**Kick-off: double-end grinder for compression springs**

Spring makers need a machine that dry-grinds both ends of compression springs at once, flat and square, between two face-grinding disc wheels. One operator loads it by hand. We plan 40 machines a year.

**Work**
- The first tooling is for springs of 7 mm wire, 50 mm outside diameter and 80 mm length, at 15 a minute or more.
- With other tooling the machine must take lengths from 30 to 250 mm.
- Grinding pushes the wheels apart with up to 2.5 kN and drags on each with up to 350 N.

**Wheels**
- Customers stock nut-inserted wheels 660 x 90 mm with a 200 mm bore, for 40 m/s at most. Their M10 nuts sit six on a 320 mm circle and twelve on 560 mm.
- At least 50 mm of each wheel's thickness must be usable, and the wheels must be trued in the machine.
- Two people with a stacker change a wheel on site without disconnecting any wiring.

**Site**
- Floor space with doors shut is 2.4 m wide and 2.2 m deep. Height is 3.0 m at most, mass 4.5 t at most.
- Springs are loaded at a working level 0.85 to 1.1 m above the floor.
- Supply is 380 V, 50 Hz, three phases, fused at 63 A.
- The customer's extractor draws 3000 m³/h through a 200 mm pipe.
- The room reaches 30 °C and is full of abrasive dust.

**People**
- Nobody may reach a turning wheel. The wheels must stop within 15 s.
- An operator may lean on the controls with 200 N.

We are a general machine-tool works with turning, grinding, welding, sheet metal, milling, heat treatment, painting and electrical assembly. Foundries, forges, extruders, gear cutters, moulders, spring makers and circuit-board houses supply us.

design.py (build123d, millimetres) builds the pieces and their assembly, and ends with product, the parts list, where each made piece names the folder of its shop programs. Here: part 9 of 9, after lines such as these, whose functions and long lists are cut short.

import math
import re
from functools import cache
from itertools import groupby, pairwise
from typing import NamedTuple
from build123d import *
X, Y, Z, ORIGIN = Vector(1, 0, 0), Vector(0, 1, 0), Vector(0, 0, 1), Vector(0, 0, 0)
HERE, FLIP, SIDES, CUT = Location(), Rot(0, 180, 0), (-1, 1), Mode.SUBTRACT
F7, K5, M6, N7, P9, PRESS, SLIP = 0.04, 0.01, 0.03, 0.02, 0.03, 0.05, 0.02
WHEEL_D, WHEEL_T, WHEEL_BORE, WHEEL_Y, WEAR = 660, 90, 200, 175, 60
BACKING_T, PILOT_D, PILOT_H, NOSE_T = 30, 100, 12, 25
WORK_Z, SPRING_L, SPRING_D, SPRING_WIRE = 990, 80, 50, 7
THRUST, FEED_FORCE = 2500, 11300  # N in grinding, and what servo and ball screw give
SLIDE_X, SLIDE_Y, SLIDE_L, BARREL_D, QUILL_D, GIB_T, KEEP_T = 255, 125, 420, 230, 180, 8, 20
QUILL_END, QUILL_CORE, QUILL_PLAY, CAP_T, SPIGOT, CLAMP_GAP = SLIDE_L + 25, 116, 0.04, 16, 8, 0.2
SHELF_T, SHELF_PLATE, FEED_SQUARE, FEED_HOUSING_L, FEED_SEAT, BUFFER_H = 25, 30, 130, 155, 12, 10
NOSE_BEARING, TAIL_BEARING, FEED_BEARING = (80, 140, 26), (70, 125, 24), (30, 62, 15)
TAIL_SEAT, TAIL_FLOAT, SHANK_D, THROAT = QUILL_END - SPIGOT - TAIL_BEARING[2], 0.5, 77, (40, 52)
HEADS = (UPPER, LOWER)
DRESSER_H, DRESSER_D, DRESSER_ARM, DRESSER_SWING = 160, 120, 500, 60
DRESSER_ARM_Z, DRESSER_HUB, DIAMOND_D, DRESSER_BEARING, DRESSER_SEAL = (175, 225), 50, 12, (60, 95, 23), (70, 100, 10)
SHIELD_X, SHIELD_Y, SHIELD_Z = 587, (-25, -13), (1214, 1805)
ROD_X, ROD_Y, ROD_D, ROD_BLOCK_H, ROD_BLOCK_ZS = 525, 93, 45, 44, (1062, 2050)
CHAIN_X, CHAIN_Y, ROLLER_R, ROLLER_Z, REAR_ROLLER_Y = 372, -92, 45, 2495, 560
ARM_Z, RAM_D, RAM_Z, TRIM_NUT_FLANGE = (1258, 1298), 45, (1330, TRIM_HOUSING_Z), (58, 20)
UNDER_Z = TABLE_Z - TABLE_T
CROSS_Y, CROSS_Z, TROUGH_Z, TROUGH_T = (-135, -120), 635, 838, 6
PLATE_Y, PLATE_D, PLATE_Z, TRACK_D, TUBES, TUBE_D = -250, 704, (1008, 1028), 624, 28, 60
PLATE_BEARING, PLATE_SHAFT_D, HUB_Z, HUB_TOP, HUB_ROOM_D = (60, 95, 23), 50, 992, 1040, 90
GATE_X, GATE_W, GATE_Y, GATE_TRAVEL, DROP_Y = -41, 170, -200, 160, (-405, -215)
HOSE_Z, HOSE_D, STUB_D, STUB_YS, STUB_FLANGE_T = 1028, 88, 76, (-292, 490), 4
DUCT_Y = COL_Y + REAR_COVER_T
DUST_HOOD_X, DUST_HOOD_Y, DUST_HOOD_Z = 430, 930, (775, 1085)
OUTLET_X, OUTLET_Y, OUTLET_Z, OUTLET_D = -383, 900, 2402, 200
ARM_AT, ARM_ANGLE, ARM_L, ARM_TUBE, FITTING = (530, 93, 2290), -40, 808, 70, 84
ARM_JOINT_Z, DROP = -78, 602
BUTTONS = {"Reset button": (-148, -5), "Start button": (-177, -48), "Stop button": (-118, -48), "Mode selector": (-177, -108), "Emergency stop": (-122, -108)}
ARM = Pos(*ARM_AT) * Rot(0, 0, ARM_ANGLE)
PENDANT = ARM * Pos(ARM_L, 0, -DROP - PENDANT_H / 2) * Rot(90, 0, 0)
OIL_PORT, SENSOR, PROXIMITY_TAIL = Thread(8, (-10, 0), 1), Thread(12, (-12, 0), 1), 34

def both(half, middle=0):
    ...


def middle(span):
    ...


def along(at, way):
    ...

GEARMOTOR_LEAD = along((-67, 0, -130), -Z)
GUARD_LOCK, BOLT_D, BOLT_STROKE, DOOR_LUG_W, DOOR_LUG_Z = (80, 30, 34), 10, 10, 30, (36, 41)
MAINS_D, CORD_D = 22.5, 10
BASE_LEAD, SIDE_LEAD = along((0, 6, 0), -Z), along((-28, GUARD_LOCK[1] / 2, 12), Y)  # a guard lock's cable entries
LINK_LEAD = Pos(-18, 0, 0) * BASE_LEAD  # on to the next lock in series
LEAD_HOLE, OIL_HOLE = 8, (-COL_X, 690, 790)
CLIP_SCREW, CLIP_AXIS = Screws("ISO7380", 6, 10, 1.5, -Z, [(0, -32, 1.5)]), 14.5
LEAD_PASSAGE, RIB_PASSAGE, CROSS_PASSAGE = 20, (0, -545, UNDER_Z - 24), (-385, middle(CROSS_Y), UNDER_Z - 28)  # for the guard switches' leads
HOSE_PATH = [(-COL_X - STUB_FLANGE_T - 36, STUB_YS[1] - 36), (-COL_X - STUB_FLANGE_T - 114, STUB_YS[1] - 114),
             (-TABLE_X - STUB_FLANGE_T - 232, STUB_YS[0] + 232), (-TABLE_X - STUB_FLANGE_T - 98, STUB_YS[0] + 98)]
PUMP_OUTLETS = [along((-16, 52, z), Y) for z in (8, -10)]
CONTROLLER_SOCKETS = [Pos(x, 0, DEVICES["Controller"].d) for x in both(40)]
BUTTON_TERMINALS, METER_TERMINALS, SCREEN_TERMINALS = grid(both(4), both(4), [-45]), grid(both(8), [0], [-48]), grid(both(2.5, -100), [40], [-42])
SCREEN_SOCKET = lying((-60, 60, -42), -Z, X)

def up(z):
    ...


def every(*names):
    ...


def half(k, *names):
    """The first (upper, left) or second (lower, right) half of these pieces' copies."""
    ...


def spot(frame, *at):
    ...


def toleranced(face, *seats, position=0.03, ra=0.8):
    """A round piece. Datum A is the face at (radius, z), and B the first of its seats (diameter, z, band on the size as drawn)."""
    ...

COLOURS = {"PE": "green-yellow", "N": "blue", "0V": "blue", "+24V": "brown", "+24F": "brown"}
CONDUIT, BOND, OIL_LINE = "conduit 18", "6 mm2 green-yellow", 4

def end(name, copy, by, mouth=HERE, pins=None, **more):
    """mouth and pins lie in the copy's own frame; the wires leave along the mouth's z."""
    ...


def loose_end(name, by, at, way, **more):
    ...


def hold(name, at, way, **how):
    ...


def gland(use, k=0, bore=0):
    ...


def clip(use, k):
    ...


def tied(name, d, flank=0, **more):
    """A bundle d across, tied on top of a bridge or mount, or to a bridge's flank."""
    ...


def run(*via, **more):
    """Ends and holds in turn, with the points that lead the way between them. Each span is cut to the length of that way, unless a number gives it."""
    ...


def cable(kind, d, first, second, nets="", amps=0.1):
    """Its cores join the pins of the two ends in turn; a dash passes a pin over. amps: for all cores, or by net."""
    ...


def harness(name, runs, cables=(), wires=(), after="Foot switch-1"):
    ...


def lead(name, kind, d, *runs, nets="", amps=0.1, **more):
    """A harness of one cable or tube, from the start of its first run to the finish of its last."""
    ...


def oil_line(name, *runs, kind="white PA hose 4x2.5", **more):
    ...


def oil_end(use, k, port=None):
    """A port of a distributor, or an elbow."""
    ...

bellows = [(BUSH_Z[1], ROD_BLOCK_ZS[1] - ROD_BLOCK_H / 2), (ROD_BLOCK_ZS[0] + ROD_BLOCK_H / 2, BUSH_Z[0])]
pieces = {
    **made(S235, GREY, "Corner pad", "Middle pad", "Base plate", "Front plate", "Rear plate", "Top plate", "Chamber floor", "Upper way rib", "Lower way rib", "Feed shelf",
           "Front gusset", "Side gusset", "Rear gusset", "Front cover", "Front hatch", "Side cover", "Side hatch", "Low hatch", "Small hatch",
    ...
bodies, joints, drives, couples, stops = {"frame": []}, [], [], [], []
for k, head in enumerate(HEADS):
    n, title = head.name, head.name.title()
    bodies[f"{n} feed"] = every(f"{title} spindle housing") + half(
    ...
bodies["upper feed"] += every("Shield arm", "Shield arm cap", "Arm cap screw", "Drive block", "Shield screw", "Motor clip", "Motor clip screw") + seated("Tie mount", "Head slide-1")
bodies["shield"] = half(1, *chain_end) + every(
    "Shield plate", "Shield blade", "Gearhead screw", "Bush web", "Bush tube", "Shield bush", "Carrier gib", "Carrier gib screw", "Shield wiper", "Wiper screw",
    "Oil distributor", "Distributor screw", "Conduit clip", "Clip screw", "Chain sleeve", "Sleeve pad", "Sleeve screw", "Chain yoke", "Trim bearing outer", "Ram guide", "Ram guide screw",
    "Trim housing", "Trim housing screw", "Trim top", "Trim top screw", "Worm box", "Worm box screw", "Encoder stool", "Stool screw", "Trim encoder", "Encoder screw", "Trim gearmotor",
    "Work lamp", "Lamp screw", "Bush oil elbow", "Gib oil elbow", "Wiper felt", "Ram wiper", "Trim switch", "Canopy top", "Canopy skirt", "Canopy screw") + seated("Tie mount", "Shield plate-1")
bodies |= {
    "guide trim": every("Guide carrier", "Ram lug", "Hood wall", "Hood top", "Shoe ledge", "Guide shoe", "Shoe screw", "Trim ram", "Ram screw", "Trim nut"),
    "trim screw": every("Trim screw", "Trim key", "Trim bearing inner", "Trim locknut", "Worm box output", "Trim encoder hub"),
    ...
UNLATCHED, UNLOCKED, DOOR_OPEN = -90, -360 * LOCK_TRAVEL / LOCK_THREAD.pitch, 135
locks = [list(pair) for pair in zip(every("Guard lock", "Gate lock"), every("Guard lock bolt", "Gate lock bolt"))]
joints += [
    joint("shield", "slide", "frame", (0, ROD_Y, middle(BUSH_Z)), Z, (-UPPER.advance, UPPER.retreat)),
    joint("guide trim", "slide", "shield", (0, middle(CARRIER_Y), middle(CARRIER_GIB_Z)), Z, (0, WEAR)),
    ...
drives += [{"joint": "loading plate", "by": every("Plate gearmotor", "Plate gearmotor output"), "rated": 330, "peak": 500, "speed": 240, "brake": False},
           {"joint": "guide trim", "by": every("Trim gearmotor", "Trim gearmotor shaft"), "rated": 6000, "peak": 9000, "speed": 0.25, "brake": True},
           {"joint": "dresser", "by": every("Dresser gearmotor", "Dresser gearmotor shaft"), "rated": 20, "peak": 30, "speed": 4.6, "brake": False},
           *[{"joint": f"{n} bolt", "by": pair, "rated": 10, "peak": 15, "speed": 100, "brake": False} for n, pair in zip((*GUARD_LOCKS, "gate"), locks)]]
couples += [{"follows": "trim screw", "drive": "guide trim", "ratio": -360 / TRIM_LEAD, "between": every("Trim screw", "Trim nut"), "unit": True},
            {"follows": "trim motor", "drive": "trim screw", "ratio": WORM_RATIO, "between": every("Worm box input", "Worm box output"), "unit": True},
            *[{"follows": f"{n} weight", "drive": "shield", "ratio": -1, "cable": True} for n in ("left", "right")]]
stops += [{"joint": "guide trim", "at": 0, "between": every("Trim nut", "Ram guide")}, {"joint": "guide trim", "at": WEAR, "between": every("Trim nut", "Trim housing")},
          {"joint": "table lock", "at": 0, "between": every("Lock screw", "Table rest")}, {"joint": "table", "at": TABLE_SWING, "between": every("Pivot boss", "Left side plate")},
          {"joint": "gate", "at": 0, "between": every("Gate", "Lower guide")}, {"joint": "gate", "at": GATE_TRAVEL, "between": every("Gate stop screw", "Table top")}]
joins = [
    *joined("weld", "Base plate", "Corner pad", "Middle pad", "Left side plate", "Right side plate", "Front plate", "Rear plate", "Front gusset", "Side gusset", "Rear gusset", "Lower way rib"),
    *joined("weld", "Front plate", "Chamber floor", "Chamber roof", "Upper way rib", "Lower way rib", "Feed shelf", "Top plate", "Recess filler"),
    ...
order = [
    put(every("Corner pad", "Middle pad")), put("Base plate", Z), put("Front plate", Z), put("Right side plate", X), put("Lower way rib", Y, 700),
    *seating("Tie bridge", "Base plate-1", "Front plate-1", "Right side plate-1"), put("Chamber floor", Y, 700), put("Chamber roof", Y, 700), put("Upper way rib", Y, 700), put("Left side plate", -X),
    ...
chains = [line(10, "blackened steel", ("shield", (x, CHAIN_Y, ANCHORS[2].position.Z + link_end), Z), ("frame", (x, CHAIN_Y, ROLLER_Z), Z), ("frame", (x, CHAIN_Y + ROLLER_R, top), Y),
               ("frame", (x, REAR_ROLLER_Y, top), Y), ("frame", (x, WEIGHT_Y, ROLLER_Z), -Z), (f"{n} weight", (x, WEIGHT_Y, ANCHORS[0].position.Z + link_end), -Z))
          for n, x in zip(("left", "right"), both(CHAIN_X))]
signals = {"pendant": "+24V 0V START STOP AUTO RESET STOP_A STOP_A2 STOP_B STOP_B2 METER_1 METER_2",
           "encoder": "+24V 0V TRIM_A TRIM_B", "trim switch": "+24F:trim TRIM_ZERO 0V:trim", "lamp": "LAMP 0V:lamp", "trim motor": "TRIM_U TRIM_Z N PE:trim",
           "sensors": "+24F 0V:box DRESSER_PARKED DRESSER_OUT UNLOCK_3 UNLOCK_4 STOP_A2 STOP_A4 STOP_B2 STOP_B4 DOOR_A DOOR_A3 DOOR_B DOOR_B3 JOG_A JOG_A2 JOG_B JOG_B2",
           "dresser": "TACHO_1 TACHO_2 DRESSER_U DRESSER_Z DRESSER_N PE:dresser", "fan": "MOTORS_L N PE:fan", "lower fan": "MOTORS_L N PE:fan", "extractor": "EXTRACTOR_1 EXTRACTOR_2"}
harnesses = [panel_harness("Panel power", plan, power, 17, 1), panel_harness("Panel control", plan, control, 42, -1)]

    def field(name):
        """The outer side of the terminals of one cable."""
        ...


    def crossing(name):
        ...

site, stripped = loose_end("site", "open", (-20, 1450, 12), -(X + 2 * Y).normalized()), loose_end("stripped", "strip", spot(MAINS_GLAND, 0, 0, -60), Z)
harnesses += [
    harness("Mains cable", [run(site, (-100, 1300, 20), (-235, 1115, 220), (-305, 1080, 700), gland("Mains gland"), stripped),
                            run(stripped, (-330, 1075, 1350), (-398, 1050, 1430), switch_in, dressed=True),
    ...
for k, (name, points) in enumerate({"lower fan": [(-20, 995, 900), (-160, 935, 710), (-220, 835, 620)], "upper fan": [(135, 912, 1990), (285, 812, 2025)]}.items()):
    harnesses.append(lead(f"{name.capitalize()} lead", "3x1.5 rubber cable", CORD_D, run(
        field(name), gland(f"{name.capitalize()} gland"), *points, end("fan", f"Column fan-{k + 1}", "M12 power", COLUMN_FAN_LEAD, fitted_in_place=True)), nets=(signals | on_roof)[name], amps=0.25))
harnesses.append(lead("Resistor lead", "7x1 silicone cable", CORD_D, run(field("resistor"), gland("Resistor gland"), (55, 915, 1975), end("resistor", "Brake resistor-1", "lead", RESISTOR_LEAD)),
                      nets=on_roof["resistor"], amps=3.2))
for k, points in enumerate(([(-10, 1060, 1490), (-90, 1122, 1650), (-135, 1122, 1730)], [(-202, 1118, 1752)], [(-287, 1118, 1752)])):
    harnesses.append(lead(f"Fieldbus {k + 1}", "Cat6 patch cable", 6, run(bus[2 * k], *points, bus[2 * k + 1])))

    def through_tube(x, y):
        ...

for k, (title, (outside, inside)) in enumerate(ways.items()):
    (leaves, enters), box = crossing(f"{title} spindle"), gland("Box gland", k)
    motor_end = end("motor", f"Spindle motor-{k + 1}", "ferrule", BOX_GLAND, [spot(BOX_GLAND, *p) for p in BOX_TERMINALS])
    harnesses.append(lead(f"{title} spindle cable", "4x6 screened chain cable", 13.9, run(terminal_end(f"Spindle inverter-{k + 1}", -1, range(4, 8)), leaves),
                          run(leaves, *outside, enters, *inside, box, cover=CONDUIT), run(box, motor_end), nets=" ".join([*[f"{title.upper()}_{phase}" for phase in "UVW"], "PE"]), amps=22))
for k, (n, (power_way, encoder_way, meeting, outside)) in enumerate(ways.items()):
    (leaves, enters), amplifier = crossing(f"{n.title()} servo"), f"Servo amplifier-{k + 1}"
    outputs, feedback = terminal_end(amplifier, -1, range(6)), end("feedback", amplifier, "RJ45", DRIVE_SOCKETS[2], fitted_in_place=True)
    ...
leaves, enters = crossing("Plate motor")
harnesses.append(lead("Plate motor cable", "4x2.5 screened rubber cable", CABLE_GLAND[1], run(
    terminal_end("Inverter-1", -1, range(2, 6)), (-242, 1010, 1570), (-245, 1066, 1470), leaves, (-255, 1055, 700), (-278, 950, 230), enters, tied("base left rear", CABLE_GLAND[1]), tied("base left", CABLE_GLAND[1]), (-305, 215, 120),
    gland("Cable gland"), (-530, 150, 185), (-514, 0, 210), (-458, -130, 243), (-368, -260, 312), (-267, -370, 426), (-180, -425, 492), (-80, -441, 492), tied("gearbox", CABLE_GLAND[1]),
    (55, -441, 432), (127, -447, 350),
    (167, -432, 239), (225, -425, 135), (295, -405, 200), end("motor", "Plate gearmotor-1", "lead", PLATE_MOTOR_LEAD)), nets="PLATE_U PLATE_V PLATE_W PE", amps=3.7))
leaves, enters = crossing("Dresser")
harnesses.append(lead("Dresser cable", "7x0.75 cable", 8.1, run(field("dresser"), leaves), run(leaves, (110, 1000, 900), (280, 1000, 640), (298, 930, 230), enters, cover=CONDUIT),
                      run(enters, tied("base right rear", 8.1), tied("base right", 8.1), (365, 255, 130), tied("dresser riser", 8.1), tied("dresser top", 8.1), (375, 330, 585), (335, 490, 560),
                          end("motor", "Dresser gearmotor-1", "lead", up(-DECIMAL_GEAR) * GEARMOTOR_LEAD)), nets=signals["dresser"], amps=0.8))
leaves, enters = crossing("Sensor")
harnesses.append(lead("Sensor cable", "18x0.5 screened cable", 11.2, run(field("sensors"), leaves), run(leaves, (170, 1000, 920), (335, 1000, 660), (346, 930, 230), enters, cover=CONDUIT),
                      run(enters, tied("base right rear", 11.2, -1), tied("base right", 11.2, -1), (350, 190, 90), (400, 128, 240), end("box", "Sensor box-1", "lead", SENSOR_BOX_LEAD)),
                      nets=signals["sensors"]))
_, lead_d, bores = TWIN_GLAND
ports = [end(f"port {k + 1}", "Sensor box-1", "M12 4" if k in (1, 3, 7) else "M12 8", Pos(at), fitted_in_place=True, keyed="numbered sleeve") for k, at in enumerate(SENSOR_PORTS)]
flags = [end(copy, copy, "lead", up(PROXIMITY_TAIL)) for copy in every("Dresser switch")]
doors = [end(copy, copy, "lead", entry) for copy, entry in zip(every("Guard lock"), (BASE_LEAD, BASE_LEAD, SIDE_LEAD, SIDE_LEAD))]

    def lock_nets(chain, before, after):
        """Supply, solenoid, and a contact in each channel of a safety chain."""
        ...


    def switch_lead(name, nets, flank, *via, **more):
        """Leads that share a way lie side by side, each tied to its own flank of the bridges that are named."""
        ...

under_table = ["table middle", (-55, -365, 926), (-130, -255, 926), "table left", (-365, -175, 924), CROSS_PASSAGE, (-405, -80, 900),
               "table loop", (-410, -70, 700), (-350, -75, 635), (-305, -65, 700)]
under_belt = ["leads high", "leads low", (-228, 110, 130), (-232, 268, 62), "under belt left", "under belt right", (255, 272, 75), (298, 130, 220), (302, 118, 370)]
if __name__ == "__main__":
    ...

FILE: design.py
    harnesses += [
        *[switch_lead(f"Dresser {n}", f"+24F - 0V DRESSER_{n.upper()}", SIDES[k], flags[k], (345, 465, flags[k].at.Z - 3), gland("Twin gland", 0, bores[k]), (372, 425, 785), (390, 350, 742),
                      "dresser leads", (335, 150, 670), (310, 125, 555), ports[3 + 4 * k]) for k, n in enumerate(("parked", "out"))],
        *[switch_lead(f"{n.title()} door", lock_nets("DOOR", *("", 2, 3)[k:k + 2]), SIDES[k], doors[k], *start, *under_table,
                      gland("Twin gland", 1, bores[k]), (-290, 80, 738), (-235, 90, 710), *under_belt, ports[4 * k])
          for k, (n, start) in enumerate({"LEFT": [(-177, -583, 932), (-135, -555, 918), (-65, -505, 925)],
                                          "RIGHT": [(174, -585, 935), (145, -565, 928), "table right", RIB_PASSAGE, (-38, -515, 926)]}.items())],
        switch_lead("Gate", lock_nets("DOOR", 1, 2), 0, end("left door", "Guard lock-1", "spring", LINK_LEAD, pitch=1), (-195, -583, 925), (-140, -548, 908), (-60, -500, 916), "table middle",
                    (-55, -365, 919), (-130, -255, 919), "table left", (-345, -205, 922), (-375, -290, 910), (-366, -368, 905), end("gate", locks[4][0], "lead", SIDE_LEAD),
                    after="Lock screw-1"),
        switch_lead("Wheel door", lock_nets("STOP", 2, 3), 0, doors[2], (-360, 245, 1560), "door lead roof", (-335, 392, 1562),
                    tied("roof rear", lead_d, 1), (-312, 600, 1566), (-305, 665, 1585),
                    *through_tube(-18, 8)[::-1], (-285, 675, 765), (-380, 620, 740), "door lead rear", "door lead front", (-340, 140, 740), (-245, 105, 720), *under_belt, ports[5]),
        switch_lead("Table", lock_nets("STOP", 3, 4), 0, doors[3], (355, -34, 562), gland("Switch gland"), (342, 72, 556), (318, 92, 495), ports[6]),
        lead("Pedal lead", "4x0.75 rubber cable", CORD_D,
             run(ports[1], (312, 160, 410), (335, 197, 338), gland("Pedal gland"), (535, 200, 295), (580, 200, 200), (629, 200, 92), (682, 200, 31),
                 *[(x, y, 6) for x, y in ((790, 204), (964, 215), (1058, 132), (1069, 10), (1001, -82), (863, -153), (708, -208), (615, -305))],
                 end("pedal", "Foot switch-1", "lead", along((0, -12, 14), Y))), nets="JOG_A JOG_A2 JOG_B JOG_B2")]

    # Shield: one conduit hangs in a loop beside the column
    conduit_y = SHIELD_Y[0] - CLIP_AXIS
    mouth, gathered = hold("mouth", (165, conduit_y, 1712), (1, 0, 2)), hold("gathered", (212, 975, 1205), (1, 2, -1.5))
    shield = {"encoder": ("4x0.25 screened chain cable", 5.4, 0.1, "Trim encoder-1", along((21, 0, 156), X), [(128, -36, 1685), (95, -34, 1740), (88, -32, 1860), (62, -40, 1985)]),
              "trim switch": ("3x0.25 PUR chain cable", 4.3, 0.1, "Trim switch-1", up(PROXIMITY_TAIL), []),
              "lamp": ("2x0.5 chain cable", 5, 0.25, "Work lamp-1", FLIP, [(135, -65, 1690), (108, -105, 1722), (70, -118, 1738), (22, -118, 1738)]),
              "trim motor": ("4x0.75 chain cable", 6.4, 0.8, "Trim gearmotor-1", GEARMOTOR_LEAD, [(165, -62, 1675), (205, -68, 1695), (258, -66, 1742), (280, -76, 1788), (262, -92, 1826)])}
    devices = {name: end(name, copy, "screw" if name == "lamp" else "lead", at) for name, (_, _, _, copy, at, _) in shield.items()}
    harnesses.append(harness("Shield cables", [
        *[run(field(name), gathered) for name in shield], run(gathered, tied("floor right", 13), (345, 1018, 1205), (385, 988, 1230), gland("Shield gland"), cover="ties"),
        run(gland("Shield gland"), (425, 970, 1050), (470, 900, 1020), (465, 780, 1095), clip("Wall clip", 0), (455, 440, 1120), (455, 350, 1080), clip("Wall clip", 1), (455, 330, 900), (530, 145, 710),
            (590, conduit_y, 900), clip("Conduit clip", 2), (604, conduit_y, 1640), (568, conduit_y, 1758), clip("Conduit clip", 1), clip("Conduit clip", 0), (200, conduit_y, 1762), mouth, cover=CONDUIT),
        *[run(mouth, *points, devices[name]) for name, (*_, points) in shield.items()]],
        [cable(kind, d, field(name), devices[name], signals[name], amps) for name, (kind, d, amps, *_) in shield.items()]))

    # Pendant: over the upper head, and through the arm along both its axes
    cable_d, bus_d = 10.2, 6
    pair_d = cable_d + bus_d
    low, high, inside = tied("panel low", cable_d), tied("panel high", pair_d), tied("pendant", pair_d)
    stripped, spread = loose_end("stripped", "strip", spot(PENDANT, -215, 95, -30), -Z, body="pendant"), hold("spread", spot(PENDANT, -212, 35, -35), Z)
    network = [end("controller", "Controller-1", "RJ45", CONTROLLER_SOCKETS[0]), end("network", "Touch screen-1", "RJ45", SCREEN_SOCKET, fitted_in_place=True)]
    controls = {"Touch screen": (SCREEN_TERMINALS, "+24V 0V"), "Ammeter": (METER_TERMINALS, "METER_1 METER_2")} | {
        name: (BUTTON_TERMINALS, nets) for name, nets in zip(BUTTONS, ("+24V RESET", "+24V START", "+24V STOP", "+24V AUTO", "STOP_A STOP_A2 STOP_B STOP_B2"))}
    backs = [end(name, f"{name}-1", "ferrule", FLIP, pins[:len(nets.split())]) for name, (pins, nets) in controls.items()]
    stations = {net: [f"stripped.{k}"] + [f"{name}.{nets.split().index(net) + 1}" for name, (_, nets) in controls.items() if net in nets.split()] for k, net in enumerate(signals["pendant"].split(), 1)}
    leaves, enters = crossing("Pendant")
    harnesses.append(harness("Pendant cables", [
        run(field("pendant"), (262, 912, 1232), (300, 912, 1212), (342, 908, 1245), low, high), run(network[0], (140, 1025, 1485), (300, 975, 1560), high), run(high, leaves),
        run(leaves, (345, 935, 2200), (318, 880, 2465), enters, cover=CONDUIT),
        run(enters, tied("top rear", pair_d), tied("top front", pair_d), (315, 112, 2505), tied("pendant riser", pair_d), (333, 85, 2235), (380, 93, 2168), (440, 93, 2158), (505, 93, 2166), (532, 93, 2215),
            *[spot(ARM, x, 0, z) for x, z in ((8, -25), (50, 0), (200, -20), (600, -20), (755, 0), (802, -30), (ARM_L, -100), (ARM_L, -DROP))],
            spot(PENDANT, -18, 155, -5), spot(PENDANT, -70, 150, -15), inside),
        run(inside, spot(PENDANT, -203, 160, -25), stripped, spread), run(inside, *[spot(PENDANT, *p) for p in ((-185, 160, -40), (-150, 125, -48), (-50, 80, -42))], network[1]),
        *[run(spread, back.at + back.way * 35, back, cover="ties") for back in backs]],
        [cable("12x0.75 robot cable", cable_d, field("pendant"), stripped, signals["pendant"], 1), cable("Cat6 robot cable", bus_d, *network)],
        [[net, a, b, f"0.75 mm2 {COLOURS.get(net, 'black')}", 1] for net, pins in stations.items() for a, b in pairwise(pins)]))

    # Oil: one outlet of the pump serves the shield's bushes and gibs, the other the ways and ball nuts of both heads
    pump = [end("pump", "Lubricator-1", "fitting", port) for port in PUMP_OUTLETS]
    harnesses += [
        oil_line("Column", run(pump[1], (-454, 705, 1040), (-455, 697, 900), (-465, 690, 815), OIL_HOLE, (-375, 695, 795), (-336, 680, 810), oil_end("Floor distributor", 0, 4))),
        oil_line("Lower head", run(oil_end("Floor distributor", 0, 1), (-260, 570, 800), (-200, 420, 770), (-140, 335, 715), oil_end("Head oil distributor", 1, 0))),
        oil_line("Upper head", run(oil_end("Floor distributor", 0, 3), (-285, 622, 800), (-270, 642, 778), *through_tube(-18, -8), (-272, 640, 1585), (-284, 560, 1566), tied("roof rear", OIL_LINE, -1),
                                   tied("roof front", OIL_LINE, -1), (-245, 105, 1580), tied("oil loop", OIL_LINE), (-232, 75, 1825), (-245, 125, 1885), (-256, 180, 1815), tied("slide side", OIL_LINE),
                                   (-258, 302, 1742), tied("slide back", OIL_LINE), oil_end("Head oil distributor", 0, 4))),
        oil_line("Shield", run(pump[0], (-453, 708, 1112), (-448, 680, 1200), tied("wall low", OIL_LINE), tied("wall middle", OIL_LINE), (-447, 660, 1925), tied("wall high", OIL_LINE),
                               (-468, 400, 1925), (-472, 200, 1900), (-466, 50, 1890), tied("shield feed", OIL_LINE), tied("shield slot", OIL_LINE, after=every("Ram screw")[0]),
                               (-CHAIN_X, middle(SHIELD_Y), 1734), (-340, -40, 1755), (-385, -38, 1772), oil_end("Oil distributor", 0, 3)))]
    for k, head in enumerate(HEADS):
        for name, port, points, elbow in (("left way", 3, [(-25, 133, 130), (-110, 135, 162)], ("Way oil elbow", 2 * k)), ("right way", 2, [(15, 133, 138), (110, 135, 163)], ("Way oil elbow", 2 * k + 1)),
                                          ("nut", 1, [(28, 135, 115), (110, 155, 135), (215, 228, 138)], ("Feed oil elbow", k))):
            harnesses.append(oil_line(f"{head.name.title()} {name}", run(oil_end("Head oil distributor", k, port), *[spot(head.frame, *p) for p in points], oil_end(*elbow)), after=every("Feed oil elbow")[k]))
    before, behind = SHIELD_Y[0] - 6, SHIELD_Y[1] + 3
    on_shield = {
        "Left bush": [oil_end("Oil distributor", 0, 1), (-435, before, 1785), (-335, before, 1785), (-335, -38, 1726), (-392, behind, 1726), (-440, behind, 1715),
                      tied("left bush", OIL_LINE), (-578, behind, 1715), (-578, 141, 1690), (-525, 141, 1660), oil_end("Bush oil elbow", 0)],
        "Cross": [oil_end("Oil distributor", 0, 4), (-362, before, 1688), (-328, -7, 1688), tied("shield left", OIL_LINE), tied("shield right", OIL_LINE), (352, -7, 1720), (398, -36, 1720),
                  (398, before, 1688), oil_end("Oil distributor", 1, 4)],
        "Right bush": [oil_end("Oil distributor", 1, 3), (325, before, 1752), (355, before, 1752), (388, behind, 1752), (455, behind, 1715),
                       tied("right bush", OIL_LINE), (578, behind, 1715), (578, 141, 1690), (525, 141, 1660), oil_end("Bush oil elbow", 1)],
        "Carrier": [oil_end("Oil distributor", 1, 2), (315, before, 1736), (350, -45, 1736), (408, -45, 1736), (400, -40, 1665),
                    tied("behind sleeve", OIL_LINE), (400, before, 1540), (290, -38, 1540), (190, -38, 1550), oil_end("Oil distributor", 2, 4)],
        "Left gib": [oil_end("Oil distributor", 2, 0), (-40, before, 1550), (-110, -46, 1550), (-110, -46, 1470), (-110, -55, 1404), oil_end("Gib oil elbow", 0)],
        "Right gib": [oil_end("Oil distributor", 2, 3), (78, before, 1595), (120, -46, 1595), (120, -46, 1470), (120, -55, 1404), oil_end("Gib oil elbow", 1)]}
    harnesses += [oil_line(name, run(*via, dressed=True), kind="grey aluminium pipe", after=every("Ram screw")[0]) for name, via in on_shield.items()]

    # ------------------------------------------------------------ tolerances of what keeps wheels and plate running true

    tail_z, plate_zs = TAIL_SEAT + TAIL_BEARING[2] / 2, (UNDER_Z - PLATE_BEARING[2] / 2, CROSS_Z + PLATE_BEARING[2] / 2)
    tolerances = {"Backing plate": toleranced((PILOT_D, 0), (PILOT_D, -PILOT_H / 2, "H7"), ra=1.6),
                  "Dresser arm": toleranced((DRESSER_HUB / 2 + 8, DRESSER_ARM_Z[0]), (DRESSER_HUB, middle(DRESSER_ARM_Z), "H7"), ra=1.6),
                  "Feed housing": toleranced((FEED_BEARING[1] / 2 - 3, FEED_SEAT), (FEED_BEARING[1], FEED_SEAT + FEED_BEARING[2], "H7"), ra=1.6),
                  "Plate shaft": toleranced((PLATE_BEARING[0] / 2 + 2, UNDER_Z), *[(PLATE_BEARING[0] + fit, z, "js5") for fit, z in zip((M6, K5), plate_zs)])}
    for head in HEADS:
        nose_z = head.seat + NOSE_BEARING[2]
        tolerances |= {
            f"{head.name.title()} spindle": toleranced((NOSE_BEARING[0] / 2 + 2, head.seat), (NOSE_BEARING[0] + K5, nose_z, "js5"), (TAIL_BEARING[0] + K5, tail_z, "js5"), ra=0.4),
            f"{head.name.title()} spindle housing": toleranced((QUILL_D / 2 + 3, SLIDE_L), (QUILL_D - QUILL_PLAY, SLIDE_L / 2, "js6"), (NOSE_BEARING[1], nose_z, "H6"),
                                                               (TAIL_BEARING[1], tail_z, "H6"))}

    product = {
        "name": "CNC spring double-end-face grinder",
        "yearly": 40,
        "pieces": pieces, "bodies": bodies, "joins": joins, "joints": joints, "stops": stops, "couples": couples, "drives": drives, "order": order, "cables": chains, "harnesses": harnesses,
        "tolerances": tolerances,
        "loops": [{"between": ["shield", "upper feed"], "type": "slot", "at": [0, middle(SHIELD_Y), middle(ARM_Z)], "axis": list(Y), "along": list(X)}],
        "followers": [{"joint": "latch loop", "between": every("Latch loop", "Latch keeper", "Left door") + half(0, "Latch screw"), "pushed": True}],
        # The bellows and the spiral hose stretch between their ends.
        "springs": [{"copy": f"{name} bellows-{k + 1}", "from": [low, [x, ROD_Y, span[0]]], "to": [high, [x, ROD_Y, span[1]]]}
                    for name, span, low, high in (("Upper", bellows[0], "shield", "frame"), ("Lower", bellows[1], "frame", "shield")) for k, x in enumerate(both(ROD_X))]
        + [{"copy": "Air hose-1", "from": ["frame", [*HOSE_PATH[0], HOSE_Z]], "to": ["table", [*HOSE_PATH[-1], HOSE_Z]]}],
        "tools": [{"on": "Loading plate-1", "at": [0, PLATE_Y, PLATE_Z[1]], "payload_kg": 40},
                  {"on": "Grinding wheel-1", "at": [0, WHEEL_Y - WHEEL_D / 3, WORK_Z + SPRING_L], "payload_kg": 0}],
        "show": [
            {"move": {"upper feed": 200, "lower feed": -8, "guide trim": 30, "pendant arm": 15}, "seconds": 1},
            {"move": {"dresser": DRESSER_SWING, "upper spindle": 720, "lower spindle": 720}, "seconds": 0.6},
            {"move": {"upper feed": 3, "guide trim": 0, "lower feed": 0, "dresser": 0, "pendant arm": 0, "upper spindle": 1440, "lower spindle": 1440}, "seconds": 1},
            {"move": {"upper feed": 0, "loading plate": 360, "upper spindle": 3600, "lower spindle": 3600}, "seconds": 1.5, "steady": True},
            {"move": {"upper feed": 60, "latch lever": UNLATCHED, "left door bolt": BOLT_STROKE, "right door bolt": BOLT_STROKE, "gate bolt": BOLT_STROKE}, "seconds": 0.4},
            {"move": {"right door": 110}, "seconds": 0.5},
            {"move": {"left door": 110, "gate": GATE_TRAVEL}, "seconds": 0.6},
            {"move": {"loading plate": 540}, "seconds": 1.5, "steady": True},
        ],
        "spec": {"grams": 3500000, "size": [None, None, 2672], "volts": 380, "watts": 27000, "rpm": 1040,
                 "work": [{"drive": f"{head.name} feed", "by": "motor", "out": f"{head.name} feed", "travel": head.advance + head.retreat, "newtons": THRUST, "rated": FEED_FORCE} for head in HEADS],
                 "flows": [{"of": "air", "in": [0, DUCT_Y + 5, middle(DUST_HOOD_Z)], "out": [OUTLET_X + 5, OUTLET_Y, OUTLET_Z], "bore": 100}],
                 "mates": [["Motor plate-1", "IEC 160 B5 bell"], ["Feed housing-1", "servo 130 input"], ["Head slide-1", "nut housing 40"], ["Pendant front-1", "22 hole"]],
                 "loads": [{"on": "Grinding wheel-1", "newtons": THRUST, "way": [0, 0, 1]}, {"on": "Grinding wheel-2", "newtons": THRUST, "way": [0, 0, -1]}]},
    }
